**Kick-off: low-profile lifting AGV**

Our warehouse customers want goods racks brought to their pickers. We need a low, driverless vehicle that drives under a rack, lifts it and carries it away. Plan for 300 a year.

**The rack.** It weighs up to 600 kg loaded. Its centre of mass may lie 1 m above the floor and 100 mm off the middle. The underside is 350 mm up, and the legs leave a clear square of 800 mm. Four sockets on a 400 mm square take 40 mm cones. A position code sits at the middle of the underside, and others form a grid on the floor.

**What it must do**
- Raise the rack's feet at least 15 mm, within 5 s.
- Turn on the spot inside a 1,100 mm circle, while the rack keeps its heading. A quarter turn may take 4 s.
- Drive at 1.8 m/s empty and 1 m/s laden.
- Cross hollows of 5 mm, and start over 2 mm steps. Floors are indoors, dusty and sometimes damp.
- Work an 8 hour shift on 48 V. It may top up at the customers' docks, which give 25 A through two sprung contacts, 104 mm apart and 84 mm above the floor.
- Weigh no more than 200 kg, the limit of the service hoists.

**Safety.** People walk in the same aisles, so ISO 3691-4 applies. With a rack raised, no hand may reach the lifting mechanism.

**Cost.** No more than EUR 9,000 for parts and labour.

**Who makes it.** We are a mid-sized vehicle builder with machining, sheet metal, welding, printing and assembly. Regular suppliers cover castings, forgings, mouldings, formed plastics, extrusions, gears, rubber, springs, coatings and circuit boards.

The designer's answer:

**1. What the rack asks of the vehicle**

The payload is 600 × 9.81 = 5.9 kN; I allow 6.6 kN on an uneven floor. The moving part of the lift adds about 44 kg, so the lift works against 6.3 kN.

The hard case is a tall rack, 100 mm off centre, while the vehicle brakes at 1.2 m/s². The offset gives 590 Nm and the braking about 560 Nm, together 1,150 Nm on the lift.

**2. Keeping the wheels on the floor, empty or laden**

The drive wheels stand at mid-length. Set 250 mm further back, they would make the turning circle about 1.4 m.

- *Sprung drive wheels* lose. Starting over a step laden takes about 880 N, and at a friction of 0.6 that needs 1.5 kN on the pair. The empty vehicle weighs about as much, so such springs would take nearly all the load off its casters.
- *Six wheels on a rigid frame* lose. A 5 mm hollow would leave a drive wheel hanging.
- *Balance beams* win. Each side has a rocker with the drive wheel 160 mm ahead of its pivot and a rear caster 140 mm behind it. Two front casters carry the rest. The wheels take their share of any load, without springs.

The rockers swing 2.5° each way, which lets a wheel move 10 mm from the line of the casters. Polyurethane buffers end the swing.

**3. Pull and speed**

- Rolling (2 %) and speeding up at 0.5 m/s² take 750 × (0.2 + 0.5) = 525 N, or 26 Nm a wheel at 100 mm radius. A 750 W servo gives 2.39 × 15 × 0.9 = 32 Nm.
- With the load centred, the front casters carry 2.6 kN and need about 880 N to start over a 2 mm step. That is 44 Nm a wheel, of 80 peak. The tyres hold about 1,400 N on a dry floor.
- 191 rpm on 200 mm tyres gives 2 m/s.

A 165 mm motor laid across would reach within 75 mm of the middle before it had any gearbox, and the cameras stand there. So right-angle gearboxes let the motors lie along the vehicle. The gearbox bearings carry the wheels.

**4. Lifting 6.3 kN around an open centre**

- *One central screw* would block the view of both codes.
- *A scissor* starting at 10° needs 6.3 / tan 10° = 36 kN of thrust.
- *Three ball screws* on a 380 mm circle leave the centre free, and three supports share a load without shimming.

In the hard case one screw gets 2.1 + 2 × 1.15 / (3 × 0.19) = 6.1 kN, or about 48 MPa on the 126 mm² where its shoulder stands on the pulley. Turned round, the same case pulls a screw upward with 1.9 kN. Paired angular contact bearings under a screwed cap hold that: its four M4 screws, at 1.2 Nm, clamp with about 4 × 1.2 / (0.2 × 0.004) = 6,000 N.

Three synchronised servos would cost two more motors, gearboxes and drives. The cost aim decides for one 400 W servo and one toothed belt. It gives 1.27 × 10 × 0.7 × 2π / 0.005 = 11 kN. At the current limit the belt carries 17.1 / 0.02865 = 597 N, of 610 allowed.

Three 20 mm posts with ball bushes take the side loads. Their pedestals and caps are the hard stops, 1 mm beyond each end of the 60 mm stroke.

**5. Turning under a rack that stands still**

A toothed slewing ring on the lift frame carries the top plate, and its 190 mm bore leaves room for the plate's 150 mm camera opening. A 600 kg rack 1 m square has 100 kg·m². Reaching 45°/s in 1 s takes 79 Nm plus friction. The drive gives 1.27 × 120 × 0.85 = 130 Nm.

The motor sits below the ring, and nothing electrical turns, so no slip ring is needed.

**6. The height budget**

From the top: mat 3, plate 10, flange 10, ring 50, frame 20. That puts the frame's underside at 217 mm and the mat's top at 310. The ball nuts hang down to 175, just above the pulleys at 171. The cone pins end at 332, 18 mm below the rack.

**7. Materials and processes at 300 a year**

- **Chassis:** mostly S355 plate, laser-cut and welded, with tabs on ribs and lugs. The seats of the six lift columns are faced and bored in one set-up after welding, because screws and posts must stand parallel.
- **Rockers:** 15 mm S355 arms, with turned bosses and 12 mm caster carriers welded on. Gearbox and bush seats are bored afterwards.
- **Top plate and lift frame:** 6061. Steel would add about 30 kg and use up most of the mass allowance.
- **Housings, pedestals, pulleys:** turned from 6061. The pinion is case-hardened 16MnCr5.
- **Shell:** vacuum-formed ABS with 3° of draft. An injection tool this large would weigh on the cost of every vehicle at this volume.
- **Skirt:** two halves of 1.5 mm steel, rolled and coated. They slide on from the ends.
- **Small plastics:** acetal is turned or milled; the end caps of the safety edge are printed in nylon.

Bought: motors with gearboxes, ball screws, slewing ring, bearings, belt, tyres, casters, battery, drives, safety controller, scanner, cameras and switches.

**8. People in the aisle**

A safety scanner looks out through a slot in the front skirt, with a pressure-sensitive edge below it. The safety controller limits the speed to 2 m/s with the lift down and 1.2 m/s with it raised. A laden stop takes 1.2 × 0.15 + 1.2² / 2.4 = 0.8 m, of a 1.6 m field. On a wet floor, with the load 100 mm forward, it takes 1.25 m. The empty vehicle then needs 1.8 m from 2 m/s, of a 2.2 m field.

A steel ring hangs from the top plate into the shell. Fully raised, it still reaches 8 mm below the shell's top, with 4.5 mm of gap all round.

**9. Power and cables**

A 48 V, 30 Ah pack lies across the rear. The main 48 V leads are tied to a rail on the right, and those of the lift motor, the battery's monitoring and the rear lights to one on the left. Free spans at the rockers and the lift take up their travel. Two recessed copper contacts meet the dock, and a contactor keeps them dead until a dock is recognised.

**Order of assembly**

1. Weld, machine and coat the chassis; fit the buffers.
2. Build the rockers, lower them into their lugs and pin them. Fit the casters.
3. Fit cameras, scanner and computer, then the lift columns, spindles and lift motor. Lay on the belt and tension it.
4. Slide on the bushes and lower the lift frame. Screw bushes and nuts down only once they sit on their columns. Cap the posts, fit the ring and set the backlash.
5. Fit the battery and connect it, then the electronics tray and harness.
6. Slide on the dressed skirts; fit shell, flange and top plate.

**Service**

- The pivot pins draw out sideways once the skirt is off.
- With the top plate off, four threads in the turntable flange take eye bolts for the hoist.

**Check against the brief**

The screw brakes, pressure-sensitive cover and rear scanner asked for below are not yet in the model that follows, and it can't be released without them.

- **600 kg, 1 m high, 100 mm off centre:** thrust met, 11 kN for 6.3. Strength isn't shown yet: base plate, lift frame and slewing ring are to be worked out for the 1,150 Nm; rated-load test to come. Sideways, the vehicle would tip at a little under 2 m/s²; the controller allows 0.5.
- **Rack fit:** met; 692 mm wide between legs 800 apart, 332 mm high under 350, with four 40 mm cones on a 400 mm square.
- **Feet 15 mm up within 5 s:** 20 mm nominal, in 3 s; the squash of mat and tyres is to be measured.
- **Turning circle 1,100 mm:** met, 990 over the safety edge.
- **Quarter turn in 4 s:** about 3 s by calculation on a dry floor. On a damp one the tyres may barely swivel the laden casters; to be tested.
- **1.8 and 1 m/s:** met, 2 and 1.2.
- **5 mm hollows:** to be tested. The rockers follow them, but the frame still stands on four points, so a front caster may hang for a moment.
- **2 mm steps:** met on a dry floor with the load centred. Missed with it 100 mm forward: the front casters then carry 3.9 kN and need 1,300 N together, and the tyres hold about 1,000. Missed on a damp floor too, where a friction of 0.25 gives only about 630 N. Larger front casters would take the room of the electronics tray, so a question to the buyer: may the vehicle back off and take such steps at a run?
- **8 hours:** to be tested. Keeping a tenth in reserve leaves 1,296 Wh, or 162 W on average. The electronics may take 110 of that, so busy shifts will lean on the docks.
- **Docks:** met; the contacts are 104 mm apart and 84 high, on leads fused at 30 A. The dock's fingers must reach 12 to 15 mm into the panel.
- **Position codes:** reading to be tested, through the window above and the base plate's opening below.
- **Dust and damp:** not shown. The base plate is open at the casters and the floor camera, and the control board lies bare above it; a cover or coating for the board is to be worked out.
- **200 kg:** first estimate 150; the caster and tyre loads above allow for about 170. To be weighed.
- **ISO 3691-4:** missed until the screw brakes, the pressure-sensitive cover and the rear scanner are worked out and fitted; then to be assessed. Nothing looks backward, so reverse is held to 0.3 m/s, and to 0.15 laden. A second scanner must watch the way back; its place at the full rear end and its cost are to be worked out.
- **Hands kept from the mechanism:** met at full lift. The gap between plate and shell still closes from 67 to 7 mm as the lift comes down, and can crush a hand. A pressure-sensitive cover on the shell, wherever the plate comes down, must stop the lift and raise it again; the height for it is to be worked out.
- **EUR 9,000:** not costed; parts and labour must be priced before release. The single lift motor, the formed shell and the welded chassis serve it.

Trade-offs I accept, except where a change is named:

- The lift's only brake is in its motor, so a broken belt would let the load sink. Each screw must get its own spring-applied brake, for at least 6.1 × 5 / 2π = 4.9 Nm, that also shuts when the screw stops following the motor; room and cost are to be worked out.
- The belt has just 2 % in hand at the current limit. That limit must come down: lifting takes only 6.3 × 5 / (2π × 0.7) = 7.2 Nm, of 17.1.
- With the load 100 mm behind the middle, a stop in reverse starts to rock the chassis back at 0.9 m/s². From the 0.15 m/s allowed, it can't reach the nose buffers: vehicle and rack bring 750 × 0.15² / 2 = 8.4 J. The load lies 60 mm ahead of the pivots and 950 above them, so 2.5° would raise it by 60 × sin 2.5° − 950 × (1 − cos 2.5°) = 1.7 mm, which takes 10 J.

design.py (build123d, millimetres) builds the pieces and their assembly, and ends with product, the parts list, where each made piece names the folder of its shop programs. Its other words: bodies: what moves as one, the first standing still; joins: how the copies of a body hold; joints: a tree, each at 0 in the pose drawn; stops: copies that meet at the end of a range; couples: gears, screws, belts and cables; rolls: how it runs on the floor; cables: drawn only; order: each copy with the way it comes from, and how far; show: about six seconds of the product at work; slack: loose by nature, but captive; along: threaded on before the wire is fixed; carries: the load of its use; yearly: how many are made in a year; spec: the ratings, loads, sizes and flows of such a product; drives: what moves each axis; tools: tool points with their payload; unit: two parts of one bought reducer or screw. Part 1 of 4:

FILE: design.py
"""Low-profile lifting AGV, 600 kg: a chassis on two front casters and two rockers, each with a drive wheel and a rear caster, a three-screw lift and a turntable."""

import math
from functools import cache

from build123d import *


SIDES = (-1, 1)  # left, right; as ends: rear (service end), front
CORNERS = [(s, e) for e in SIDES for s in SIDES]
PITCH = {3: 0.5, 4: 0.7, 5: 0.8, 6: 1, 8: 1.25, 10: 1.5, 12: 1.75}
CLEAR = {3: 3.4, 4: 4.5, 5: 5.5, 6: 6.6, 8: 9, 10: 11, 12: 12.5}
SINK = {4: 9, 5: 11.3, 6: 13.5, 8: 18, 10: 22.4}  # ISO 10642
CLINCH_HOLE, STANDOFF_HOLE = 5.4, 4.2
LEAD_IN, WELD_GAP = 0.5, 0.1
EDGE_BREAK = 0.4  # the chamfer mill breaks the cut edges of base plate and top plate by this

# Body
HALF_W, HALF_L, END_R, CORNER_R = 330, 425, 900, 60
SKIRT_Z, SKIRT_T = 30, 1.5
SIDE_SEAM, END_SEAM, SEAM_GAP = 180, 190, 1
TONGUE_TOP, TONGUE_FOOT, TONGUE_Z, TONGUE_R = (-160, 150), (-120, 55), 71, 14
TONGUE_BACKING = 100  # the skirt rises so far behind the tongue
SHELL_TOP, SHOULDER_Z, SHELL_T, SHELL_DRAFT = 290, 228, 2.9, 3
SHOULDER_SIDE, SHOULDER_END, SHOULDER_SWEEP = 30, 62, 84
SHELL_OPENING = 482
SHELL_POSTS, SHELL_POST_AF, SHELL_POST_TAPS = [(s * x, y) for x, y in ((190, -207), (285, 150)) for s in SIDES], 22, ((8, 20), (8, 20))
LUG_T, LUG_W, LUG_L, LUG_REACH, LUG_SIDE_Y, LUG_END_X = 3, 24, 16, 10, 135, 165
STRAP_T, STRAP_Y, STRAP_TOP, STRAP_SCREW_YS, STRAP_SCREW_Z = 5, 118, 86, (-45, -15, 15, 45), 78  # behind the seam of the skirt halves; the tongue covers the screws

# Corner lights
LAMP_Y, LAMP_X, LAMP_H, LENS_EDGE = 295, 210, 20, 8
SHELF_T, LENS_SCREW_PITCH, LENS_SCREW_IN = 3, 70, 16
LENS_HOLE, LED_PILOT, BLOCK_PILOT = 3.3, (2.4, 10), 3.1  # for tapping screws
LED_BOARD, LED_SCREW_PITCH, LED_ROOM = (134, 17, 1.6), 120, (108, 5)

# Fittings on the skirt
STOP_Y, CUP_D, CUP_MOUTH, CUP_BORE, CUP_DEPTH, CUP_FLOOR, CUP_PROUD, STOP_HOLE = 245, 72, 69, 64, 18, 3, 2, 22.3
STOP_BRACKET_T, STOP_BRACKET_W, STOP_BRACKET_LEG, STOP_BRACKET_TOP = 3, 66, 25, 203
BUTTON_YS, BUTTON_Z, BUTTON_HOLE = (264, 302), 165, 19.3
BUTTON_TAG_Z, BUTTON_TAG_SIZE = 143, (28, 12)
NUMBER_Y, NUMBER_Z, NUMBER_SIZE, TAG_T = 204, 126, (85, 86), 0.6
SLOT_X, SLOT_Z, SLOT_SIZE = 268, 115, (32, 7)
EDGE_Y, EDGE_Z, EDGE_H, EDGE_DEPTH, EDGE_CAP_L, EDGE_SCREW_PITCH = 316, 49, 32, 16, 26, 15
ISOLATOR_Y, ISOLATOR_Z, ISOLATOR_SEAT, ISOLATOR_HOLE = -216, 145, -24, 46  # its knob lies behind the skirt
RELEASE_Y, RELEASE_WELL = 302, (14, 6)  # brake release, on the right side: a button at the bottom of a well
GROMMET_Y, GROMMET_HOLE, LEAD_WAY = EDGE_Y - 19.5, 6, (4, 13.5)  # lead of the safety edge
SCAN_X, SCAN_Z, SCAN_SLOT = 180, 117, 20

# Service panel
PANEL_X, PANEL_Z0, PANEL_Z1, PANEL_SCREW_IN = 150, 42, 166, 8
WINDOW_X, WINDOW_Z0, WINDOW_Z1 = 134, 52, 150
CONTACT_X, CONTACT_Z, CONTACT_WINDOW, CONTACT_SIZE, CONTACT_T = 52, 84, (56, 50), (54, 48), 3
CONTACT_STUD = 6
TAG_X, TAG_Z, TAG_SIZE = 114, 87, (40, 42)
SOCKET_Z, PORT_Z, PORT_XS, PORT_HOLE, PORT_SCREW = 78, 138, (-37, 0), 16.3, (11, -6)
USB_X, USB_HOLE, USB_SCREW, SHIELD_SCREW = 36, (15, 8), 14, (18, 126)
TETHER_SCREW, TETHER_ANGLE, EYE_T, EYE_L = (-9, 99), 215, 0.6, 11
BLOCK_SCREWS = [(s * x, z) for x, z in ((124, 115), (64, 137)) for s in SIDES]
BLOCK_X, BLOCK_Z0, BLOCK_Z1, BLOCK_BACK, BLOCK_FLOOR, BLOCK_NOTCH, BLOCK_BORE = 132, 54, 146, 400, 8, (112, 122), 36

# Top plate
TOP, MAT_T, PLATE_T = 310, 3, 10
PLATE_W, PLATE_L, PLATE_END_R, PLATE_CORNER_R = 310, 368, 700, 50
OPENING, PLATE_CIRCLE, PLATE_CBORE = 150, 380, (14, 6)
PIN_SQUARE, PIN_D, PIN_TIP, PIN_H = 400, 40, 14, 22
PIN_THREAD = (10, 12)
RIM_OD, RIM_H, RIM_CIRCLE, GLASS_T = 186, 28, 171, 4
GUARD_D, GUARD_T, GUARD_H, GUARD_LUGS = 473, 1, 75, 6  # lift skirt
PLATE_Z = TOP - MAT_T - PLATE_T

# Chassis
BASE_Z, BASE_T, BASE_INSET = 25, 8, 3
DECK = BASE_Z + BASE_T
WHEEL_NOTCH, NOTCH_R, NOTCH_MOUTH_R, CAMERA_WINDOW, CASTER_HOLE = (226, 90), 35, 2, 90, 144
RIB_T, RIB_X, RIB_H, CROSS_RIB_YS = 12, 110, 45, (-136, 130, 238)
OUTRIGGER_Y, OUTRIGGER_TIP, TOWER_W = -146, 23, 24
TAB, TAB_DEPTH, TAB_PLAY = 30, 7, 0.25
LONG_TABS, CROSS_TABS = (-300, -60, 180, 300), (-60, 60)
CASTER_X, CASTER_Y, CASTER_H, CASTER_D, CASTER_TRAIL, CASTER_HOLES, CASTER_PLATE_T = 220, 300, 100, 75, 25, (80, 60), 4
SEAT_T, SEAT_R, SEAT_OUTER_X, SEAT_L = 8, 10, 300, 110  # front casters
SEAT_LEG_XS = (RIB_X + RIB_T / 2 + WELD_GAP + SEAT_T / 2, SEAT_OUTER_X)  # the inner leg lies along the long rib
PILLAR_AF, PILLAR_TAPS = 14, ((5, 12), (6, 15))  # top, foot

# Drive wheels and rockers
WHEEL_X, WHEEL_D, WHEEL_W, TYRE_BORE, TYRE_GRIP = 290, 200, 50, 170, 0.2  # press-on tyre 200 x 50 - 170
HUB_RIM, HUB_WEB, HUB_SHOULDER = 6, 10, (176, 3)
HUB_PILOT, HUB_RECESS, HUB_BORE, HUB_CIRCLE, HUB_LIGHT_CIRCLE, HUB_LIGHT_D = 63, 3, 30, 50, 112, 25  # ISO 9409-1-50 flange
AXLE_Z = WHEEL_D / 2
PIVOT_Y, PIVOT_Z, ROCK, PIVOT_D, BUSH_D, BUSH_FLANGE_T = -160, 70, 2.5, 25, 28, 1.5  # the wheel travels 10 each way from the line of the casters
ARM_X, ARM_T, ARM_R, ARM_NECK_R, ARM_EYE_R, ARM_NOSE_H, ARM_TAIL, ARM_TAIL_H = 240, 15, 68, 45, 33, (48, 16), -252, 16
DRIVE_SPIGOT, DRIVE_CIRCLE, DRIVE_RATIO, DRIVE_SETBACK = 90, 108, 15, 80
BOSS_X, BOSS_L, BOSS_D, END_PLAY = 218, 50, 40, 0.4
CARRIER, CARRIER_T, CARRIER_FRONT, CARRIER_TAB_Y = (100, 90), 12, -200, -226  # rear casters
BUFFER_D, BUFFER_H, BUFFER_STUD, BUFFER_YS = 30, 15, 8, (-210, 112)  # under the rocker's tail and nose
PIVOT_LUG_W, KEEPER_T, KEEPER_RISE, KEEPER_TOP, KEEPER_PITCH, KEEPER_PLAY, PIN_GROOVE = 48, 4, 27, 37, 24, 0.6, 19
PIVOT_LUG_XS = (BOSS_X - BUSH_FLANGE_T - END_PLAY - RIB_T, BOSS_X + BOSS_L + BUSH_FLANGE_T + END_PLAY)
ARM_MIDDLE = ARM_X + ARM_T / 2

# Lift
STROKE, LEAD, SCREW_CIRCLE, SCREW_ANGLES = 60, 5, 380, (90, 210, 330)
OVERRUN = 1  # from each end of the stroke, where a limit sensor switches, to its hard stop
FRAME_Z, FRAME_T, SCREW_LOBE, POST_LOBE, NUT_L, NUT_CIRCLE = 217, 20, 35, 28, 42, 47
HOUSING_D, HOUSING_FLANGE, HOUSING_CIRCLE, HOUSING_SPIGOT, HOUSING_BORE = 54, 80, 66, 40, 30
FOOT_FLANGE_T, SPIGOT_H, SPIGOT_FIT, SPIGOT_PLAY, SPOT_DEPTH, SPOT_ROOM = 10, 4, 0.04, 0.4, 1, 1
JOURNAL, BEARING_D, BEARING_W, BEARING_TOP = 15, 35, 11, 146  # 7202 pair
BEARING_CAP_D, BEARING_CAP_T, BEARING_CAP_CIRCLE, BEARING_CAP_TAP = 58, 4, 44.5, (4, 10)
BEARING_PROUD = 1  # the pair stands so far out of its housing, and the cap bears on it alone
POSTS, POST_D, POST_SOCKET, POST_THREADS = [(-72, 192), (72, 192), (0, -200)], 20, 50, ((6, 17), (8, 17))
PEDESTAL_D, PEDESTAL_FLANGE, PEDESTAL_CIRCLE, PEDESTAL_SPIGOT, PEDESTAL_CBORE, PEDESTAL_HEAD_ROOM = 32, 60, 46, 24, 36, 15
GUIDE_D, GUIDE_CIRCLE, CAP_D, CAP_T = 32, 43, 30, 6  # LMF20UU
PULLEY_TEETH, PULLEY_D, PULLEY_FLANGE, PULLEY_HUB, GROOVE_W, GROOVE_DEPTH, GROOVE_MOUTH_R = 36, 56.15, 64, 24, 3.2, 2.2, 0.5  # HTD 5M
PULLEY_Z, PULLEY_FLANGE_T, PULLEY_W, BELT_W, BELT_T = 151, 2, 18, 15, 1.7
KEY, KEY_L, KEYWAY_DEPTH = 5, 18, 2.3  # DIN 6885
LIFT_DRIVE, LIFT_FACE, LIFT_RATIO, LIFT_SETBACK, MOTOR_PLATE_T = (-70, -175), 141, 10, 75, 8
MOTOR_PILLARS, IDLER, IDLER_D = [(-130, -205), (-88, -115), (30, -92)], (-5, -111), 60
T_NUT, IDLER_TRAVEL, JACK_ANGLE, JACK_EDGE, JACK_L = (12, 18), 10, -35, 30, 35  # DIN 508 for a 12 slot
SERVO_SPIGOT, SERVO_CIRCLE, SHAFT_D, SHAFT_COLLAR, SHAFT_END, END_WASHER = 50, 70, 16, 10, 36, (24, 3)
FLAG_X, FLAG_T, FLAG_W, FLAG_Z, FLAG_SCREW_XS, SENSOR_Y, SENSOR_SLOT = -87, 2, 22, 77, (-128, -143), 31, 4
LIFT_DOWN = 10  # the lift counts as raised from here on, before the plate can meet a rack that clears the pins
FRAME_TOP, PULLEY_TOP = FRAME_Z + FRAME_T, PULLEY_Z + PULLEY_FLANGE_T + PULLEY_W
NUT_Z, COLUMN_Z = FRAME_Z - NUT_L, DECK - SPOT_DEPTH
HOUSING_H, HOUSING_SEAT = BEARING_TOP - BEARING_PROUD - COLUMN_Z, BEARING_TOP - 2 * BEARING_W - COLUMN_Z
PEDESTAL_TOP, POST_TOP = NUT_Z - OVERRUN, FRAME_Z + STROKE + OVERRUN

# Turntable
MODULE, RING_TEETH, PINION_TEETH, BACKLASH, TEETH_W = 2.5, 120, 20, 0.15, 27
RING_H, RING_BORE, RING_PILOT, RING_RACE, RING_SPIGOT, INNER_CIRCLE, OUTER_CIRCLE = 50, 190, 200, 245, 251, 222, 274
DOWEL_SEAT, DOWEL_CLEAR = 5.97, 6.3  # in the flange, in the plate
FLANGE_D, FLANGE_T, DOWEL_D, DOWEL_CIRCLE = 410, 10, 6, 330
PINION_ANGLE, TURN_RATIO, TURN_SETBACK, HOME_R, HOME_ANGLE = -66, 20, 90, 168, 128
TURN_PLATE_R, TURN_PLATE_T, TURN_EARS, EAR_R, EAR_HOLE, TURN_NOTCH = 44, 6, [(45, -10), (45, 22), (-45, -6)], 10, 10, (68, 7)
TEETH_Z, FLANGE_Z = FRAME_TOP + SHAFT_COLLAR, FRAME_TOP + RING_H
HOME_FACE = RING_H - 7.5  # 1.5 under the head of the home target

# Electrics
SHEET_T, SHEET_R = 3, 3
BRIDGE_X, BRIDGE_W, BRIDGE_TOP, BRIDGE_FOOT, CAMERA_SCREW = 74, 90, 158, 26, 26
SCANNER, SCANNER_Y, SCANNER_Z, SCANNER_X, SCANNER_W, SCANNER_SCREW = (80, 80, 95), 381, 50, 46, 56, (50, 30)
BATTERY, BATTERY_Z, BATTERY_SCREWS, BATTERY_FOOT, BATTERY_TAP = (430, 118, 150), 124, (2 * RIB_X, 138), (24, 156), (6, 14)
BATTERY_POLES, POLE_BOSS, POLE_STUD, FUSE_L, CABLE_LUG, LUG_ANGLES = (20, 96), 5, 31, 14, (2.5, 28, 10), (0, 90, -90)
FUSE_BORE, FUSE_COLLAR = 13, (12.7, 15)  # the fuse and its lug clear the stud, and the nut's collar lies between
TRAY, TRAY_Y, TRAY_Z, TRAY_PILLARS = (512, 116), 297, 150, [(s * 92, y) for y in (258, 344) for s in SIDES]
RAIL_X, RAIL_Z, RAIL_W, RAIL_YS, RAIL_ENDS = 212, 178, 23, (-62, 140), (-70, 190)
TIE, TIE_W, TIE_T, TIE_Y, TIE_ZS, RAIL_TIES = (24, 24), 4.8, 1.2, -10, (114, 114), (10, 95, 175)
DRIVE_XS, DRIVE_SCREW_PITCH, DRIVE_H, DRIVE_PLUG_YS = (-10, 28, 66, 118), 102, 66, (-36, -18, 0, 18, 36)
SAFETY_X, SAFETY_H, SAFETY_PLUG_X, SAFETY_PLUG_YS, ANTENNAS = -56, 70, 11, (-35, -21, -7, 7, 21, 35), [(-92, 297), (243, 297)]
CONTACTOR_AT, CONTACTOR_PITCH, TERMINALS_AT, TERMINALS_PITCH, PRECHARGE_AT, PRECHARGE = (165, 277), 58, (184, 334), 70, (212, 277), (30, 44, 26)
CHARGER_AT, FUSE_BOX_AT, FUSE_BOX, FUSE_BOX_PITCH = (55, -310), (147, -204), (50, 70, 40), 82
CONVERTER_AT, CONVERTER, CONVERTER_SCREWS, COMPUTER_Y, COMPUTER_H, COMPUTER_SCREWS = (0, 85), (100, 66, 30), (112, 50), 292, 56, (132, 70)
BOARD, BOARD_AT, BOARD_SCREWS, STANDOFF_L, LED_PLUG_XS = (150, 90, 1.6), (-177, 305), (140, 80), 12, (42, 24)
PLUGS = {  # on the control board: x, y, turn
    "rear lights": (-55, -36, 0), "battery": (-41, -36, 0), "home": (-16, -36, 0), "upper limit": (2, -36, 0), "lower limit": (20, -36, 0), "charge contactor": (38, -36, 0), "pilot": (54, -36, 0),
    "start": (-66, -12, 90), "front lights": (-66, 8, 90), "supply": (66, 0, 90),
    "safety": (2, 36, 0), "drives": (24, 36, 0), "computer": (46, 36, 0),
}
TRAY_TOP, RAIL_TOP = TRAY_Z + SHEET_T, RAIL_Z + SHEET_T


def polar(r, angle):
    return (r * math.cos(math.radians(angle)), r * math.sin(math.radians(angle)))


def ring_of(circle, count, start=0, about=(0, 0)):
    return [(about[0] + x, about[1] + y) for x, y in (polar(circle / 2, start + 360 * k / count) for k in range(count))]


def grid_of(pitches, about=(0, 0)):
    return [(about[0] + s * pitches[0] / 2, about[1] + e * pitches[1] / 2) for s, e in CORNERS]


SCREWS = [polar(SCREW_CIRCLE / 2, a) for a in SCREW_ANGLES]
PINION_AT, HOME_AT = polar(MODULE * (RING_TEETH + PINION_TEETH) / 2, PINION_ANGLE), polar(HOME_R, HOME_ANGLE)
EAR_HOLES = [(PINION_AT[0] + x, PINION_AT[1] + y) for x, y in TURN_EARS]
CASTERS = [(s * CASTER_X, e * CASTER_Y) for s, e in CORNERS]
BUFFERS = [(s * ARM_MIDDLE, y) for s in SIDES for y in BUFFER_YS]
RAIL_PILLARS = [(s * RAIL_X, y) for y in RAIL_YS for s in SIDES]
PILLARS = MOTOR_PILLARS + TRAY_PILLARS + RAIL_PILLARS
HOUSING_HOLES = [p for c in SCREWS for p in ring_of(HOUSING_CIRCLE, 4, 45, c)]
PEDESTAL_HOLES = [p for c in POSTS for p in ring_of(PEDESTAL_CIRCLE, 3, 90, c)]
NUT_HOLES = [p for c in SCREWS for p in ring_of(NUT_CIRCLE, 4, 45, c)]
GUIDE_HOLES = [p for c in POSTS for p in ring_of(GUIDE_CIRCLE, 4, 45, c)]
INNER_HOLES, OUTER_HOLES, PLATE_HOLES = ring_of(INNER_CIRCLE, 8, 22.5), ring_of(OUTER_CIRCLE, 8, 22.5), ring_of(PLATE_CIRCLE, 8)
RIM_HOLES, DOWELS, PINS = ring_of(RIM_CIRCLE, 4, 45), ring_of(DOWEL_CIRCLE, 2), grid_of((PIN_SQUARE, PIN_SQUARE))
BATTERY_HOLES = grid_of(BATTERY_SCREWS, (0, -CASTER_Y))
CAMERA_HOLES = grid_of((2 * CAMERA_SCREW, 2 * CAMERA_SCREW))
BRIDGE_HOLES = grid_of((2 * BRIDGE_X + BRIDGE_FOOT + 6, BRIDGE_FOOT))
SCANNER_FEET = grid_of((2 * SCANNER_X + BRIDGE_FOOT + 6, SCANNER_W - 20))
DRIVE_HOLES = [(x, TRAY_Y + e * DRIVE_SCREW_PITCH / 2) for x in (*DRIVE_XS, SAFETY_X) for e in SIDES]
CONTACTOR_HOLES, CHARGER_HOLES, PRECHARGE_HOLES = ([(x, y + e * CONTACTOR_PITCH / 2) for e in SIDES] for x, y in (CONTACTOR_AT, CHARGER_AT, PRECHARGE_AT))
TERMINALS_HOLES = [(TERMINALS_AT[0] + s * TERMINALS_PITCH / 2, TERMINALS_AT[1]) for s in SIDES]
FUSE_BOX_HOLES = [(FUSE_BOX_AT[0], FUSE_BOX_AT[1] + e * FUSE_BOX_PITCH / 2) for e in SIDES]
TRAY_NUTS = DRIVE_HOLES + CONTACTOR_HOLES + PRECHARGE_HOLES + TERMINALS_HOLES
PANEL_SCREWS = [(s * (PANEL_X - PANEL_SCREW_IN), z) for z in (PANEL_Z0 + PANEL_SCREW_IN, PANEL_Z1 - PANEL_SCREW_IN) for s in SIDES]
PORT_SCREWS = [(x + s * PORT_SCREW[0], PORT_Z + s * PORT_SCREW[1]) for x in PORT_XS for s in SIDES] + [(USB_X + s * USB_SCREW, PORT_Z) for s in SIDES] + [SHIELD_SCREW]
EDGE_SCREWS = [(s, EDGE_Y - EDGE_CAP_L / 2, EDGE_Z + k * EDGE_SCREW_PITCH / 2) for s in SIDES for k in SIDES]
STRAP_SCREWS = [(s, y, STRAP_SCREW_Z) for s in SIDES for y in STRAP_SCREW_YS]


# Places


def at(x=0, y=0, z=0, turn=0):
    return Location((x, y, z), (0, 0, turn))


def under(x, y, z, turn=0):
    """Upside down."""
    return Location((x, y, z)) * Rot(0, 180, 0) * Rot(0, 0, turn)


def across(side, x, y=0, z=AXLE_Z):
    """Z points to that side of the robot, X forward."""
    return Plane((x, y, z), (0, 1, 0), (side, 0, 0)).location


def side_wall(side, y, z, out=0):
    """On a long side of the skirt: Z outward, Y up."""
    return Plane((side * (HALF_W + out), y, z), (0, side, 0), (side, 0, 0)).location


def end_wall(end, x, z, out=0):
    """On a bowed end of the skirt: Z outward, Y up."""
    way = Vector(x / END_R, end * math.sqrt(1 - (x / END_R) ** 2), 0)
    return Plane(Vector(0, end * (HALF_L - END_R), z) + way * (END_R + out), Vector(0, 0, 1).cross(way), way).location


def corner(side, end, z):
    """For the flat pieces of a corner light, which are turned over to serve all four corners."""
    return Plane((side * KNEE[0], end * KNEE[1], z), (side, 0, 0), (0, 0, side * end)).location


def lug_places(end):
    walls = [side_wall(s, end * LUG_SIDE_Y, DECK, -SKIRT_T - LUG_REACH) for s in SIDES] + [end_wall(end, s * LUG_END_X, DECK, -SKIRT_T - LUG_REACH) for s in SIDES]
    return [wall * Rot(-90, 0, 0) for wall in walls]


KNEE = (HALF_W - CORNER_R, HALF_L - END_R + math.sqrt((END_R - CORNER_R) ** 2 - (HALF_W - CORNER_R) ** 2))  # centre of a corner
LUG_HOLES = [(p.position.X, p.position.Y) for e in SIDES for p in lug_places(e)]
GUARD_LUG_R = math.sqrt((GUARD_D / 2 - GUARD_T) ** 2 - (LUG_W / 2) ** 2) - LUG_REACH
GUARD_HOLES = ring_of(2 * GUARD_LUG_R, GUARD_LUGS, 180 / GUARD_LUGS)
TETHER_EYE = end_wall(-1, *TETHER_SCREW, SKIRT_T) * Rot(0, 0, TETHER_ANGLE)
JACK = at(*IDLER, 0, JACK_ANGLE)  # X runs along the idler's slot, toward the jack screw
BASE_SCREWS = BRIDGE_HOLES + [(x, SCANNER_Y + y) for x, y in SCANNER_FEET] + grid_of(COMPUTER_SCREWS, (0, COMPUTER_Y)) + grid_of(CONVERTER_SCREWS, CONVERTER_AT) + CHARGER_HOLES + FUSE_BOX_HOLES
LENS_A, LENS_B = (Vector(p.position.X - KNEE[0], p.position.Y - KNEE[1]) for p in (side_wall(1, LAMP_Y, 0, -LENS_EDGE), end_wall(1, LAMP_X, 0, -LENS_EDGE)))
LENS_BACK = Plane((LENS_A + LENS_B) / 2, LENS_A - LENS_B, (0, 0, 1)).location  # X along the flat back, Y toward the corner
LENS_SCREWS = [(LENS_BACK * Pos(s * LENS_SCREW_PITCH / 2, LENS_SCREW_IN)).position for s in SIDES]
LED_PILOTS = [LENS_BACK * Pos(s * LED_SCREW_PITCH / 2, 0) * Rot(90, 0, 0) for s in SIDES]
LED_SEAT = LENS_BACK * Rot(-90, 0, 0) * Pos(0, 0, -LED_BOARD[2])


# Sketches and features that several pieces share


def half_plan(half_w, half_l, end_r, corner_r, end=1, start=0):
    """One end of a barrel-shaped outline, from one long side round to the other."""
    angle = math.asin((half_w - corner_r) / (end_r - corner_r))
    knee_y = half_l - end_r + (end_r - corner_r) * math.cos(angle)
    blend = (end_r * math.sin(angle), half_l - end_r + end_r * math.cos(angle))
    point = lambda side, x, y: (end * side * x, end * y)
    with BuildLine(mode=Mode.PRIVATE) as line:
        Line(point(1, half_w, start), point(1, half_w, knee_y))
        RadiusArc(point(1, half_w, knee_y), point(1, *blend), -corner_r)
        RadiusArc(point(1, *blend), point(-1, *blend), -end_r)
        RadiusArc(point(-1, *blend), point(-1, half_w, knee_y), -corner_r)
        Line(point(-1, half_w, knee_y), point(-1, half_w, start))
    return Wire(line.edges())


def plan(half_w, half_l, end_r, corner_r):
    halves = [half_plan(half_w, half_l, end_r, corner_r, end).edges() for end in SIDES]
    knees = [sorted((e @ t for e in half.filter_by(GeomType.LINE) for t in (0, 1) if abs((e @ t).Y) > 1), key=lambda p: p.X) for half in halves]
    return Face(Wire([*(e for half in halves for e in half.filter_by(GeomType.CIRCLE)), *(Edge.make_line(a, b) for a, b in zip(*knees))]))


def body_plan(side_in=0, end_in=None):
    end_in = side_in if end_in is None else end_in
    return plan(HALF_W - side_in, HALF_L - end_in, END_R - end_in, CORNER_R - side_in)


def sector(end, x, depth=60):
    """Plan of the part of a bowed end that lies between the radii through -x and x."""
    with BuildSketch() as sketch:
        Polygon(*[tuple(end_wall(end, end * s * x, 0, out).position)[:2] for s, out in ((-1, -depth), (1, -depth), (1, depth), (-1, depth))], align=None)
    return sketch.sketch


def tongue_edge(end, z):
    """How far forward the tongue's rear or front edge lies at that height."""
    foot, top = TONGUE_FOOT[end > 0], TONGUE_TOP[end > 0]
    return foot + (top - foot) * (z - TONGUE_Z) / (SIDE_SEAM - TONGUE_Z)


def above_seam(gap, foot=TONGUE_Z):
    """Side view of all that lies above the seam between skirt and shell, down to foot."""
    half = lambda e: [(tongue_edge(e, z), z) for z in (foot, SIDE_SEAM)] + [(e * y, z) for y, z in ((LAMP_Y, SIDE_SEAM), (LAMP_Y, END_SEAM), (2 * HALF_L, END_SEAM), (2 * HALF_L, 2 * TOP))]
    with BuildSketch(Plane.YZ) as sketch:
        Polygon(*half(1), *reversed(half(-1)), align=None)
        fillet([v for v in sketch.vertices() if abs(v.X) < LAMP_Y - 1], TONGUE_R)
        if gap:
            offset(amount=-gap, kind=Kind.INTERSECTION)
    return sketch.sketch


def lamp_zone(grow=0):
    """Plan of the stretch of the front right corner that its light takes."""
    points = [side_wall(1, LAMP_Y - grow, 0, out).position for out in (-LENS_EDGE, 20)] + [Vector(HALF_W + 20, HALF_L + 20)]
    points += [end_wall(1, LAMP_X - grow, 0, out).position for out in (20, -LENS_EDGE)]
    return Face(Wire.make_polygon(points))


def fold_line(points, t, r):
    """Middle line of a bent sheet, seen along its bends."""
    with BuildLine(mode=Mode.PRIVATE) as line:
        FilletPolyline(*points, radius=r + t / 2)
    return Wire(line.edges())


def strip(line, t, plane=Plane.XZ):
    with BuildSketch(plane) as sketch:
        trace(line.edges(), line_width=t)
    return sketch.sketch


def section(points):
    """Half section (diameter, height) of a round piece."""
    with BuildSketch(Plane.XZ) as sketch:
        Polygon(*[(d / 2, z) for d, z in points], align=None)
    return sketch.sketch


def holes(places, d, depth=None):
    with Locations(*places):
        Hole(d / 2, depth)


def rod(d, z0, z1, places=((0, 0),), mode=Mode.ADD):
    with Locations(*[(x, y, (z0 + z1) / 2) for x, y in places]):
        Cylinder(d / 2, abs(z1 - z0), mode=mode)


def slab(size, z0, z1, places=((0, 0),), mode=Mode.ADD):
    with Locations(*[(x, y, (z0 + z1) / 2) for x, y in places]):
        Box(*size, abs(z1 - z0), mode=mode)


def tap_drill(d):
    return round(d - PITCH[d] + 0.01, 1)


def blind_thread(place, d, depth):
    """A tapped hole along -Z of place, drilled three pitches deeper."""
    core, bottom = tap_drill(d), -depth - 3 * PITCH[d]
    hole = section([(0, 0), (0, bottom - 0.3 * core), (core, bottom), (core, -depth), (d, -depth), (d, 0)])
    revolve(hole.moved(place), Axis(place), mode=Mode.SUBTRACT)


def keyway(bore):
    slab((bore / 2 + KEYWAY_DEPTH, KEY), -100, 100, [((bore / 2 + KEYWAY_DEPTH) / 2, 0)], Mode.SUBTRACT)


def gear(teeth, phase=0):
    """Involute spur gear of 20 degrees, with a tooth at phase."""
    pitch_r, pressure = MODULE * teeth / 2, math.radians(20)
    base_r, tip_r, root_r = pitch_r * math.cos(pressure), pitch_r + MODULE, pitch_r - 1.25 * MODULE
    involute = lambda a: math.tan(a) - a
    half = lambda r: math.degrees((math.pi * MODULE - BACKLASH) / 4 / pitch_r + involute(pressure) - involute(math.acos(min(base_r / r, 1))))
    low, edges = max(base_r, root_r), []
    radii = (low, (low + tip_r) / 2, tip_r)
    for k in range(teeth):
        middle = phase + 360 * k / teeth
        edges.append(Edge.make_three_point_arc(*[polar(tip_r, middle + s * half(tip_r)) for s in (-1, 0, 1)]))
        edges.append(Edge.make_three_point_arc(*[polar(root_r, middle + a) for a in (half(low), 180 / teeth, 360 / teeth - half(low))]))
        for s in SIDES:
            edges.append(Edge.make_three_point_arc(*[polar(r, middle + s * half(r)) for r in radii]))
            if low > root_r:
                edges.append(Edge.make_line(polar(root_r, middle + s * half(low)), polar(low, middle + s * half(low))))
    return Face(Wire(edges))


def tabbed(outline, tabs):
    """A rib's outline, standing on y = 0, with tabs that enter the base plate."""
    with BuildSketch() as sketch:
        Polygon(*outline, align=None)
        with Locations(*[(x, -TAB_DEPTH / 2) for x in tabs]):
            Rectangle(TAB, TAB_DEPTH)
    return sketch.sketch


# Covers


def shell_form(wall=0, bottom=TONGUE_Z):
    """The shell's outer body, or with wall the room inside it: a drafted band and an elliptic shoulder."""
    lean = lambda z: (z - SIDE_SEAM) * math.tan(math.radians(SHELL_DRAFT)) + wall
    shoulder = []
    for k in range(9):
        angle = math.radians(SHOULDER_SWEEP * k / 8)
        z = SHOULDER_Z + (SHELL_TOP - wall - SHOULDER_Z) * math.sin(angle) / math.sin(math.radians(SHOULDER_SWEEP))
        shoulder.append(Pos(0, 0, z) * body_plan(*[lean(z) + (reach - wall) * (1 - math.cos(angle)) for reach in (SHOULDER_SIDE, SHOULDER_END)]))
    with BuildPart() as form:
        loft([Pos(0, 0, bottom) * body_plan(lean(bottom)), shoulder[0]], ruled=True)
        loft(shoulder)
    return form.part


@cache
def make_shell():
    outside, room = shell_form(), shell_form(SHELL_T, TONGUE_Z - 5)
    with BuildPart() as shell:
        add(outside)
        add(room, mode=Mode.SUBTRACT)
        extrude(above_seam(SEAM_GAP), HALF_L, both=True, mode=Mode.INTERSECT)
        for side, end in CORNERS:
            zone = lamp_zone(SEAM_GAP).moved(Plane((0, 0, END_SEAM), (side, 0, 0), (0, 0, side * end)).location)
            extrude(zone, LAMP_H + SEAM_GAP, both=True, mode=Mode.SUBTRACT)
        holes([side_wall(e, e * STOP_Y, SIDE_SEAM) for e in SIDES], CUP_D + 2 * SEAM_GAP, 10)
        holes([(0, 0, SHELL_TOP)], SHELL_OPENING, 10)
        holes([(x, y, SHELL_TOP) for x, y in SHELL_POSTS], CLEAR[8], 10)
    return shell.part


def skirt_line(end):
    return half_plan(HALF_W - SKIRT_T / 2, HALF_L - SKIRT_T / 2, END_R - SKIRT_T / 2, CORNER_R - SKIRT_T / 2, end, SEAM_GAP / 2)


def skirt_half(end):
    with BuildPart() as skirt:
        extrude(strip(skirt_line(end), SKIRT_T, Plane.XY.offset(SKIRT_Z)), END_SEAM - SKIRT_Z, dir=(0, 0, 1))
        extrude(above_seam(0, TONGUE_BACKING), HALF_L, both=True, mode=Mode.SUBTRACT)
        holes([side_wall(end, end * STOP_Y, SIDE_SEAM)], CUP_D + 2 * SEAM_GAP, 5)
        with BuildSketch(*[end_wall(end, s * SLOT_X, SLOT_Z) for s in SIDES]):
            SlotOverall(*SLOT_SIZE)
        extrude(amount=5, both=True, mode=Mode.SUBTRACT)
        holes([side_wall(s, y, z) for s, y, z in STRAP_SCREWS if end * y > 0], CLEAR[3], 5)
    return skirt.part


@cache
def make_rear_skirt():
    with BuildPart() as skirt:
        add(skirt_half(-1))
        extrude(sector(-1, WINDOW_X).moved(Pos(0, 0, WINDOW_Z0)), WINDOW_Z1 - WINDOW_Z0, dir=(0, 0, 1), mode=Mode.SUBTRACT)
        holes([end_wall(-1, x, z) for x, z in PANEL_SCREWS], CLINCH_HOLE, 5)
        holes([side_wall(1, ISOLATOR_Y, ISOLATOR_Z)], ISOLATOR_HOLE, 5)
    return skirt.part


@cache
def make_front_skirt():
    with BuildPart() as skirt:
        add(skirt_half(1))
        extrude(sector(1, SCAN_X).moved(Pos(0, 0, SCAN_Z)), SCAN_SLOT / 2, both=True, mode=Mode.SUBTRACT)
        holes([end_wall(1, s * SCAN_X, SCAN_Z) for s in SIDES], SCAN_SLOT - 0.01, 5)
        holes([side_wall(-1, y, BUTTON_Z) for y in BUTTON_YS] + [side_wall(1, RELEASE_Y, BUTTON_Z)], BUTTON_HOLE, 5)
        holes([side_wall(*p) for p in EDGE_SCREWS], CLINCH_HOLE, 5)
        holes([side_wall(-1, GROMMET_Y, EDGE_Z)], GROMMET_HOLE, 5)
    return skirt.part


@cache
def make_skirt_lug():
    with BuildPart() as lug:
        with BuildSketch() as sketch:
            with Locations((0, LUG_L / 2 - LUG_REACH + WELD_GAP)):
                Rectangle(LUG_W, LUG_L)
            fillet(sketch.vertices().group_by(Axis.Y)[-1], 6)
        extrude(amount=LUG_T)
        holes([(0, 0)], CLEAR[5])
    return lug.part


@cache
def make_seam_strap():
    """Bridges the mouth of a wheel notch, welded to the deck at both ends. Both skirt halves lie on it and are screwed to it. Y is the height above the floor."""
    with BuildPart() as strap:
        with BuildSketch() as sketch:
            for half, foot in ((STRAP_Y, DECK), (WHEEL_NOTCH[1] - TAB_PLAY, SKIRT_Z)):
                with Locations((0, (foot + STRAP_TOP) / 2)):
                    Rectangle(2 * half, STRAP_TOP - foot)
            fillet(sketch.vertices().group_by(Axis.Y)[-1], 10)
        extrude(amount=STRAP_T)
        holes([(y, STRAP_SCREW_Z) for y in STRAP_SCREW_YS], 3)
    return strap.part


def lamp_plan(inset):
    with BuildSketch() as sketch:
        with Locations((-KNEE[0], -KNEE[1])):
            add(body_plan(inset))
            add(lamp_zone(), mode=Mode.INTERSECT)
    return sketch.sketch


@cache
def make_lamp_shelf():
    with BuildPart() as shelf:
        extrude(lamp_plan(SKIRT_T + WELD_GAP), SHELF_T / 2, both=True)
        holes(LENS_SCREWS, CLEAR[4])
    return shelf.part


@cache
def make_lens():
    with BuildPart() as lens:
        extrude(lamp_plan(0), LAMP_H / 2, both=True)
        with BuildSketch(LENS_BACK):
            RectangleRounded(LED_ROOM[0], 2 * LED_ROOM[1] + 2, LED_ROOM[1] + 0.5)
        extrude(amount=LAMP_H, both=True, mode=Mode.SUBTRACT)
        holes(LENS_SCREWS, LENS_HOLE)
        d, depth = LED_PILOT
        pilot = section([(0, 0), (0, -depth - 0.3 * d), (d, -depth), (d, 0)])
        for place in LED_PILOTS:
            revolve(pilot.moved(place), Axis(place), mode=Mode.SUBTRACT)
    return lens.part


@cache
def make_led_board():
    with BuildPart() as board:
        slab(LED_BOARD[:2], 0, LED_BOARD[2])
        holes([(s * LED_SCREW_PITCH / 2, 0) for s in SIDES], 3.2)
    return board.part


@cache
def make_stop_cup():
    """Shallow and flared, so that fingers get round the head of the latched button."""
    top = CUP_FLOOR + CUP_DEPTH
    with BuildPart() as cup:
        revolve(section([(STOP_HOLE, 0), (CUP_D - 1, 0), (CUP_D, 0.5), (CUP_D, top - 0.5), (CUP_D - 1, top), (CUP_MOUTH, top), (CUP_BORE, CUP_FLOOR), (STOP_HOLE, CUP_FLOOR)]))
    return cup.part


STOP_SEAT = CUP_PROUD - CUP_FLOOR - CUP_DEPTH  # the cup's back, from the outside of the skirt
STOP_BRACKET_HEEL = (STOP_BRACKET_T - STOP_BRACKET_W) / 2
STOP_BRACKET_LINE = fold_line([(STOP_BRACKET_HEEL, -STOP_BRACKET_LEG), (STOP_BRACKET_HEEL, -STOP_BRACKET_T / 2), (STOP_BRACKET_W / 2, -STOP_BRACKET_T / 2)], STOP_BRACKET_T, SHEET_R)


@cache
def make_stop_bracket():
    """An angle that stands on the deck, outside the casters: the upper hole takes a stop button, the lower one the isolator."""
    with BuildPart() as bracket:
        extrude(strip(STOP_BRACKET_LINE, STOP_BRACKET_T, Plane.XZ.offset(SIDE_SEAM - STOP_BRACKET_TOP)), STOP_BRACKET_TOP - DECK, dir=(0, -1, 0))
        holes([(0, 0), (0, ISOLATOR_Z - SIDE_SEAM)], STOP_HOLE)
    return bracket.part


def bow(x, out):
    """Middle line of a sheet that lies on the service end, between the radii through -x and x."""
    return Wire([Edge.make_three_point_arc(*[end_wall(-1, s * x, 0, out).position for s in (-1, 0, 1)])])


PANEL_LINE = bow(PANEL_X, SKIRT_T / 2)
TAG_LINE = bow(TAG_SIZE[0] / 2, SKIRT_T + TAG_T / 2).moved(Pos(0, HALF_L + SKIRT_T))


@cache
def make_service_panel():
    with BuildPart() as panel:
        extrude(strip(PANEL_LINE, SKIRT_T, Plane.XY.offset(PANEL_Z0)), PANEL_Z1 - PANEL_Z0, dir=(0, 0, 1))
        with BuildSketch(*[end_wall(-1, s * CONTACT_X, CONTACT_Z) for s in SIDES]):
            RectangleRounded(*CONTACT_WINDOW, 4)
        with BuildSketch(end_wall(-1, USB_X, PORT_Z)):
            RectangleRounded(*USB_HOLE, 1)
        extrude(amount=5, both=True, mode=Mode.SUBTRACT)
        holes([end_wall(-1, 0, SOCKET_Z)], STOP_HOLE, 5)
        holes([end_wall(-1, x, PORT_Z) for x in PORT_XS], PORT_HOLE, 5)
        holes([end_wall(-1, x, z) for x, z in PORT_SCREWS], CLEAR[3], 5)
        holes([end_wall(-1, x, z) for x, z in PANEL_SCREWS + BLOCK_SCREWS + [TETHER_SCREW]], CLEAR[4], 5)
    return panel.part


@cache
def make_polarity_tag():
    with BuildPart() as tag:
        extrude(strip(TAG_LINE, TAG_T, Plane.XY), TAG_SIZE[1] / 2, both=True)
    return tag.part


def flat_tag(size):
    with BuildPart() as plate:
        with BuildSketch():
            RectangleRounded(*size, 2)
        extrude(amount=TAG_T)
    return plate.part


@cache
def make_number_plate():
    return flat_tag(NUMBER_SIZE)


@cache
def make_button_tag():
    return flat_tag(BUTTON_TAG_SIZE)


BLOCK_PLACE = Plane((0, -BLOCK_BACK, 0), (1, 0, 0), (0, -1, 0)).location  # its back is z = 0, and y is the height above the floor
BLOCK_PILOTS = [BLOCK_PLACE.inverse() * end_wall(-1, x, z) for x, z in BLOCK_SCREWS + [TETHER_SCREW]]


@cache
def make_contact_block():
    crown = HALF_L - BLOCK_BACK
    with BuildPart() as block:
        slab((2 * BLOCK_X, BLOCK_Z1 - BLOCK_Z0), 0, crown + 1, [(0, (BLOCK_Z0 + BLOCK_Z1) / 2)])
        with BuildSketch(Plane.XZ):
            with Locations((0, crown - END_R)):
                Circle(END_R)
        extrude(amount=-2 * BLOCK_Z1, mode=Mode.INTERSECT)
        with BuildSketch(Plane.XY.offset(BLOCK_FLOOR)):
            with Locations(*[(s * CONTACT_X, CONTACT_Z) for s in SIDES]):
                RectangleRounded(*CONTACT_WINDOW, 5.5)
        extrude(amount=crown, mode=Mode.SUBTRACT)
        with BuildSketch():
            with Locations((0, BLOCK_Z1)):
                RectangleRounded(BLOCK_NOTCH[0], 2 * (BLOCK_Z1 - BLOCK_NOTCH[1]), 5.5)
        extrude(amount=crown + 1, mode=Mode.SUBTRACT)
        holes([(0, SOCKET_Z)], BLOCK_BORE)
        holes([(s * CONTACT_X, CONTACT_Z) for s in SIDES], CLEAR[6])
        holes(BLOCK_PILOTS, BLOCK_PILOT, 30)
    return block.part


@cache
def make_charge_contact():
    with BuildPart() as contact:
        with BuildSketch():
            RectangleRounded(*CONTACT_SIZE, 6)
        extrude(amount=CONTACT_T)
        holes([(0, 0)], CONTACT_STUD)
    return contact.part


@cache
def make_edge_cap():
    """Ends the safety edge, and covers its lead; +X is toward the edge."""
    with BuildPart() as cap:
        with BuildSketch(Plane.XZ):
            Polygon((-EDGE_CAP_L / 2, 0), (EDGE_CAP_L / 2, 0), (EDGE_CAP_L / 2, EDGE_DEPTH), (-EDGE_CAP_L / 2 + 7, EDGE_DEPTH), (-EDGE_CAP_L / 2, EDGE_DEPTH - 7), align=None)
        extrude(amount=EDGE_H / 2, both=True)
        with Locations(*[(0, s * EDGE_SCREW_PITCH / 2, EDGE_DEPTH) for s in SIDES]):
            CounterBoreHole(CLEAR[4] / 2, 4, 4)
        with BuildSketch(Plane.XZ):
            Polygon((3 - EDGE_CAP_L / 2, 0), (EDGE_CAP_L / 2, 0), (EDGE_CAP_L / 2, LEAD_WAY[1]), (10 - EDGE_CAP_L / 2, LEAD_WAY[1]), (3 - EDGE_CAP_L / 2, LEAD_WAY[1] - 7), align=None)
        extrude(amount=LEAD_WAY[0] / 2, both=True, mode=Mode.SUBTRACT)
        rod(GROMMET_HOLE + 3.6, 0, 1.5, [(GROMMET_Y - EDGE_Y + EDGE_CAP_L / 2, 0)], Mode.SUBTRACT)
    return cap.part


def pillar(top, flats=PILLAR_AF, taps=PILLAR_TAPS):
    """Hexagon pillar from the deck up to top: tapped at both ends."""
    height = top - DECK
    with BuildPart() as post:
        with BuildSketch():
            RegularPolygon(flats / 2, 6, major_radius=False)
        extrude(amount=height)
        blind_thread(Rot(180, 0, 0), *taps[1])
        blind_thread(Pos(0, 0, height), *taps[0])
    return post.part


@cache
def make_shell_post():
    return pillar(SHELL_TOP - SHELL_T, SHELL_POST_AF, SHELL_POST_TAPS)


@cache
def make_tray_pillar():
    return pillar(TRAY_Z)


@cache
def make_motor_pillar():
    return pillar(LIFT_FACE)


# Chassis


COLUMN_SEATS = ((SCREWS, HOUSING_SPIGOT, HOUSING_FLANGE + SPOT_ROOM), (POSTS, PEDESTAL_SPIGOT, PEDESTAL_FLANGE + SPOT_ROOM))
OUTRIGGER_X, OUTRIGGER_L = (RIB_X + RIB_T / 2 + PIVOT_LUG_XS[0]) / 2, PIVOT_LUG_XS[0] - RIB_X - RIB_T / 2 - 2 * WELD_GAP


@cache
def make_base_plate():
    """The six seats of the lift's columns are faced and bored in one set-up, after welding."""
    along = [(s * RIB_X, y) for s in SIDES for y in LONG_TABS] + [(s * (x + RIB_T / 2), PIVOT_Y) for s in SIDES for x in PIVOT_LUG_XS]
    athwart = [(x, y) for y in CROSS_RIB_YS for x in CROSS_TABS] + [(s * OUTRIGGER_X, OUTRIGGER_Y) for s in SIDES]
    with BuildPart() as base:
        with BuildSketch() as sketch:
            add(body_plan(BASE_INSET))
            with Locations(*[(s * HALF_W, 0) for s in SIDES]):
                RectangleRounded(2 * (HALF_W - WHEEL_NOTCH[0]), 2 * WHEEL_NOTCH[1], NOTCH_R, mode=Mode.SUBTRACT)
            fillet([v for v in sketch.vertices() if abs(v.X) > HALF_W - BASE_INSET - 0.01 and abs(v.Y) < WHEEL_NOTCH[1] + 0.01], NOTCH_MOUTH_R)
            RectangleRounded(CAMERA_WINDOW, CAMERA_WINDOW, 10, mode=Mode.SUBTRACT)
            with Locations(*along):
                Rectangle(RIB_T + 2 * TAB_PLAY, TAB + 2 * TAB_PLAY, mode=Mode.SUBTRACT)
            with Locations(*athwart):
                Rectangle(TAB + 2 * TAB_PLAY, RIB_T + 2 * TAB_PLAY, mode=Mode.SUBTRACT)
        extrude(amount=BASE_T)
        holes(CASTERS, CASTER_HOLE)
        for places, bore, spot in COLUMN_SEATS:
            with Locations(*[(x, y, BASE_T) for x, y in places]):
                CounterBoreHole(bore / 2, spot / 2, SPOT_DEPTH)
        for places, d in ((PILLARS, 6), (SHELL_POSTS, 8)):
            with Locations(*[under(x, y, 0) for x, y in places]):
                CounterSinkHole(CLEAR[d] / 2, SINK[d] / 2, counter_sink_angle=90)
        holes(BUFFERS, BUFFER_STUD)
        holes(HOUSING_HOLES + PEDESTAL_HOLES, 6)
        holes(BASE_SCREWS + LUG_HOLES, 5)
    return base.part


TOWER_YS, TOWER_H = sorted({y for _, y in BATTERY_HOLES}), BATTERY_Z - DECK
TOWER_TAPS = [Pos(y, TOWER_H) * Rot(-90, 0, 0) for y in TOWER_YS]

@cache
def make_long_rib():
    """From the rear end to the front, where it backs a caster seat. Two towers carry the battery clear of the rockers."""
    rear, front = TOWER_YS[0] - TOWER_W / 2, CASTER_Y + SEAT_L / 2
    with BuildPart() as rib:
        with BuildSketch() as sketch:
            add(tabbed([(rear, 0), (front, 0), (front, RIB_H), (rear, RIB_H)], LONG_TABS))
            with Locations(*[(y, TOWER_H / 2) for y in TOWER_YS]):
                Rectangle(TOWER_W, TOWER_H)
            fillet([v for v in sketch.vertices() if abs(v.Y - RIB_H) < 0.01 and rear + 1 < v.X < 0], 6)
        extrude(amount=RIB_T / 2, both=True)
        for place in TOWER_TAPS:
            blind_thread(place, *BATTERY_TAP)
    return rib.part


def short_rib(half, tabs, tip=RIB_H):
    with BuildPart() as rib:
        extrude(tabbed([(-half, 0), (half, 0), (half, tip), (-half, RIB_H)], tabs), RIB_T / 2, both=True)
    return rib.part


@cache
def make_cross_rib():
    return short_rib(RIB_X - RIB_T / 2 - WELD_GAP, CROSS_TABS)


@cache
def make_outrigger():
    """Leads the rear cross rib on to a pivot, and ends below its pin."""
    return short_rib(OUTRIGGER_L / 2, [0], OUTRIGGER_TIP)


KEEPER_HOLES = [(s * KEEPER_PITCH / 2, KEEPER_RISE) for s in SIDES]


@cache
def make_pivot_lug():
    rise, half = PIVOT_Z - DECK, PIVOT_LUG_W / 2
    with BuildPart() as lug:
        with BuildSketch() as sketch:
            with Locations((0, -rise)):
                add(tabbed([(-half, 0), (half, 0), (half, rise + KEEPER_TOP), (-half, rise + KEEPER_TOP)], [0]))
            fillet(sketch.vertices().group_by(Axis.Y)[-1], 6)
        extrude(amount=RIB_T / 2, both=True)
        holes([(0, 0)], PIVOT_D)
        holes(KEEPER_HOLES, 6)
    return lug.part


SEAT_LINE = fold_line([(SEAT_LEG_XS[k] - CASTER_X, z) for k, z in ((0, DECK - CASTER_H), (0, SEAT_T / 2), (1, SEAT_T / 2), (1, DECK - CASTER_H))], SEAT_T, SEAT_R)


@cache
def make_caster_seat():
    with BuildPart() as seat:
        extrude(strip(SEAT_LINE, SEAT_T), SEAT_L / 2, both=True)
        holes(grid_of(CASTER_HOLES), 8)
    return seat.part


# Rockers and wheels


ARM_FIXING = [(x, y) for x, y in ring_of(DRIVE_CIRCLE, 8, 22.5)]


def over_buffer(y):
    """Height over the axle of the arm's underside, where it meets the far edge of that buffer at the end of the swing."""
    reach, swing = abs(y - PIVOT_Y) + BUFFER_D / 2, math.radians(ROCK)
    return round(PIVOT_Z + reach * math.sin(swing) + (DECK + BUFFER_H - PIVOT_Z) * math.cos(swing) - AXLE_Z, 1)


@cache
def make_rocker_arm():
    """A balance beam: the gearbox ahead of the eye, and the rear caster's carrier on the tail behind it. Nose and tail end the swing on their buffers."""
    pivot, top = (PIVOT_Y, PIVOT_Z - AXLE_Z), CASTER_H - AXLE_Z
    heel, tip = BUFFER_YS[0] - BUFFER_D / 2 - 1, BUFFER_YS[1] + BUFFER_D / 2 + 1
    tail, nose = map(over_buffer, BUFFER_YS)
    with BuildPart() as arm:
        with BuildSketch() as sketch:
            add(lobed([(0, 0, ARM_NECK_R), (*pivot, ARM_EYE_R)]))
            Circle(ARM_R)
            Polygon((0, nose), (tip, nose), (tip, nose + ARM_NOSE_H[1]), (0, nose + ARM_NOSE_H[0]), align=None)
            Polygon((PIVOT_Y, top), (ARM_TAIL, top), (ARM_TAIL, top - ARM_TAIL_H), (heel, tail), (PIVOT_Y, tail), align=None)
            fillet([v for v in sketch.vertices() if abs(Vector(v).length - ARM_R) < 0.01 and abs(v.Y) > 1], 10)
            with Locations((CARRIER_TAB_Y, top + TAB_DEPTH / 2)):
                Rectangle(TAB, TAB_DEPTH)
        extrude(amount=ARM_T)
        holes([(0, 0)], DRIVE_SPIGOT)
        holes([pivot], BOSS_D + 2 * WELD_GAP)
        holes(ARM_FIXING, CLEAR[6])
    return arm.part


@cache
def make_rocker_boss():
    c = LEAD_IN
    with BuildPart() as boss:
        revolve(section([(BUSH_D + 2 * c, 0), (BOSS_D - 2 * c, 0), (BOSS_D, c), (BOSS_D, BOSS_L - c), (BOSS_D - 2 * c, BOSS_L), (BUSH_D + 2 * c, BOSS_L), (BUSH_D, BOSS_L - c), (BUSH_D, c)]))
    return boss.part


@cache
def make_caster_carrier():
    """Takes a rear caster at its origin, and lies on the tab of the arm's tail. It is turned over for the left side."""
    x, y = CARRIER[0] / 2, CARRIER[1] / 2
    arm, front = ARM_MIDDLE - CASTER_X, CASTER_Y + CARRIER_FRONT
    with BuildPart() as carrier:
        with BuildSketch() as sketch:
            Polygon((-x, -y), (x, -y), (x, front), (2 * arm - x, front), (-x, y), align=None)
            fillet(sketch.vertices(), 6)
            with Locations((arm, CASTER_Y + CARRIER_TAB_Y)):
                Rectangle(ARM_T + 2 * TAB_PLAY, TAB + 2 * TAB_PLAY, mode=Mode.SUBTRACT)
        extrude(amount=CARRIER_T / 2, both=True)
        holes(grid_of(CASTER_HOLES), 8)
    return carrier.part


PIN_SHANK, PIN_FIT, PIN_HEAD = PIVOT_LUG_XS[1] + RIB_T - PIVOT_LUG_XS[0] + 1, PIVOT_D - 0.04, 10


@cache
def make_pivot_pin():
    """z = 0 is the outer face of the outer lug; the keeper enters the groove there."""
    with BuildPart() as pin:
        groove = KEEPER_T + KEEPER_PLAY
        revolve(section([(0, -PIN_SHANK), (PIN_FIT - 2, -PIN_SHANK), (PIN_FIT, 1 - PIN_SHANK), (PIN_FIT, 0), (PIN_GROOVE, 0), (PIN_GROOVE, groove), (PIN_FIT, groove), (PIN_FIT, PIN_HEAD - 1), (PIN_FIT - 2, PIN_HEAD), (0, PIN_HEAD)]))
    return pin.part


@cache
def make_keeper():
    top, bottom = KEEPER_TOP, PIN_GROOVE / 2 + 0.1
    with BuildPart() as keeper:
        with BuildSketch():
            with Locations((0, (top + bottom) / 2)):
                RectangleRounded(KEEPER_PITCH + 20, top - bottom, 3)
        extrude(amount=KEEPER_T)
        holes(KEEPER_HOLES, CLEAR[6])
    return keeper.part


HUB_W, HUB_LIGHT_HOLES = WHEEL_W + HUB_SHOULDER[1], ring_of(HUB_LIGHT_CIRCLE, 6)


@cache
def make_wheel_hub():
    rim, shoulder, inside, c = TYRE_BORE + TYRE_GRIP, HUB_SHOULDER[0], TYRE_BORE - 2 * HUB_RIM, LEAD_IN
    outside = [(rim - 2, 0), (rim, 2), (rim, WHEEL_W), (shoulder - 2 * c, WHEEL_W), (shoulder, WHEEL_W + c), (shoulder, HUB_W - c), (shoulder - 2 * c, HUB_W)]
    bore = [(HUB_BORE + 2 * c, HUB_WEB), (HUB_BORE, HUB_WEB - c), (HUB_BORE, HUB_RECESS + c), (HUB_BORE + 2 * c, HUB_RECESS)]
    with BuildPart() as hub:
        revolve(section([(HUB_PILOT + 2 * c, 0), *outside, (inside + 2, HUB_W), (inside, HUB_W - 1), (inside, HUB_WEB + 3), (inside - 6, HUB_WEB), *bore, (HUB_PILOT, HUB_RECESS), (HUB_PILOT, c)]))
        holes(ring_of(HUB_CIRCLE, 8), CLEAR[6])
        holes(HUB_LIGHT_HOLES, HUB_LIGHT_D)
        chamfer([e for e in hub.edges().filter_by(GeomType.CIRCLE) if abs(2 * e.radius - HUB_LIGHT_D) < 0.01], c)
    return hub.part


@cache
def make_tread():
    with BuildPart() as tread:
        revolve(section([(TYRE_BORE + 2, 0), (WHEEL_D, 0), (WHEEL_D, WHEEL_W), (TYRE_BORE + 2, WHEEL_W), (TYRE_BORE, WHEEL_W - 1), (TYRE_BORE, 1)]))
        fillet([e for e in tread.edges().filter_by(GeomType.CIRCLE) if e.radius > WHEEL_D / 2 - 1], 4)
    return tread.part


# Lift


def flanged_foot(bore, flange, body):
    """Lower part of the half section of a column that stands in a seat of the base plate."""
    spigot, c = bore - SPIGOT_FIT, LEAD_IN
    return [(spigot - 2 * c, -SPIGOT_H), (spigot, c - SPIGOT_H), (spigot, 0), (flange - 2 * c, 0), (flange, c), (flange, FOOT_FLANGE_T - c), (flange - 2 * c, FOOT_FLANGE_T), (body, FOOT_FLANGE_T)]


BEARING_CAP_HOLES = ring_of(BEARING_CAP_CIRCLE, 4)


@cache
def make_screw_housing():
    top, seat, c = HOUSING_H, HOUSING_SEAT, LEAD_IN
    with BuildPart() as housing:
        revolve(section([(HOUSING_BORE, c - SPIGOT_H), (HOUSING_BORE + 2 * c, -SPIGOT_H), *flanged_foot(HOUSING_SPIGOT, HOUSING_FLANGE, HOUSING_D), (HOUSING_D, top - c), (HOUSING_D - 2 * c, top), (BEARING_D + 2 * c, top), (BEARING_D, top - c), (BEARING_D, seat), (HOUSING_BORE, seat)]))
        holes(ring_of(HOUSING_CIRCLE, 4, 45), CLEAR[6])
        for x, y in BEARING_CAP_HOLES:
            blind_thread(Pos(x, y, top), *BEARING_CAP_TAP)
    return housing.part


@cache
def make_bearing_cap():
    """Clamps the outer rings, clear of the housing, and takes the pull of an off-centre load. Its screws are drawn up crosswise to 1.2 Nm."""
    with BuildPart() as cap:
        rod(BEARING_CAP_D, 0, BEARING_CAP_T)
        holes([(0, 0)], HOUSING_BORE)
        with Locations(*[(x, y, BEARING_CAP_T) for x, y in BEARING_CAP_HOLES]):
            CounterSinkHole(CLEAR[4] / 2, SINK[4] / 2, counter_sink_angle=90)
    return cap.part
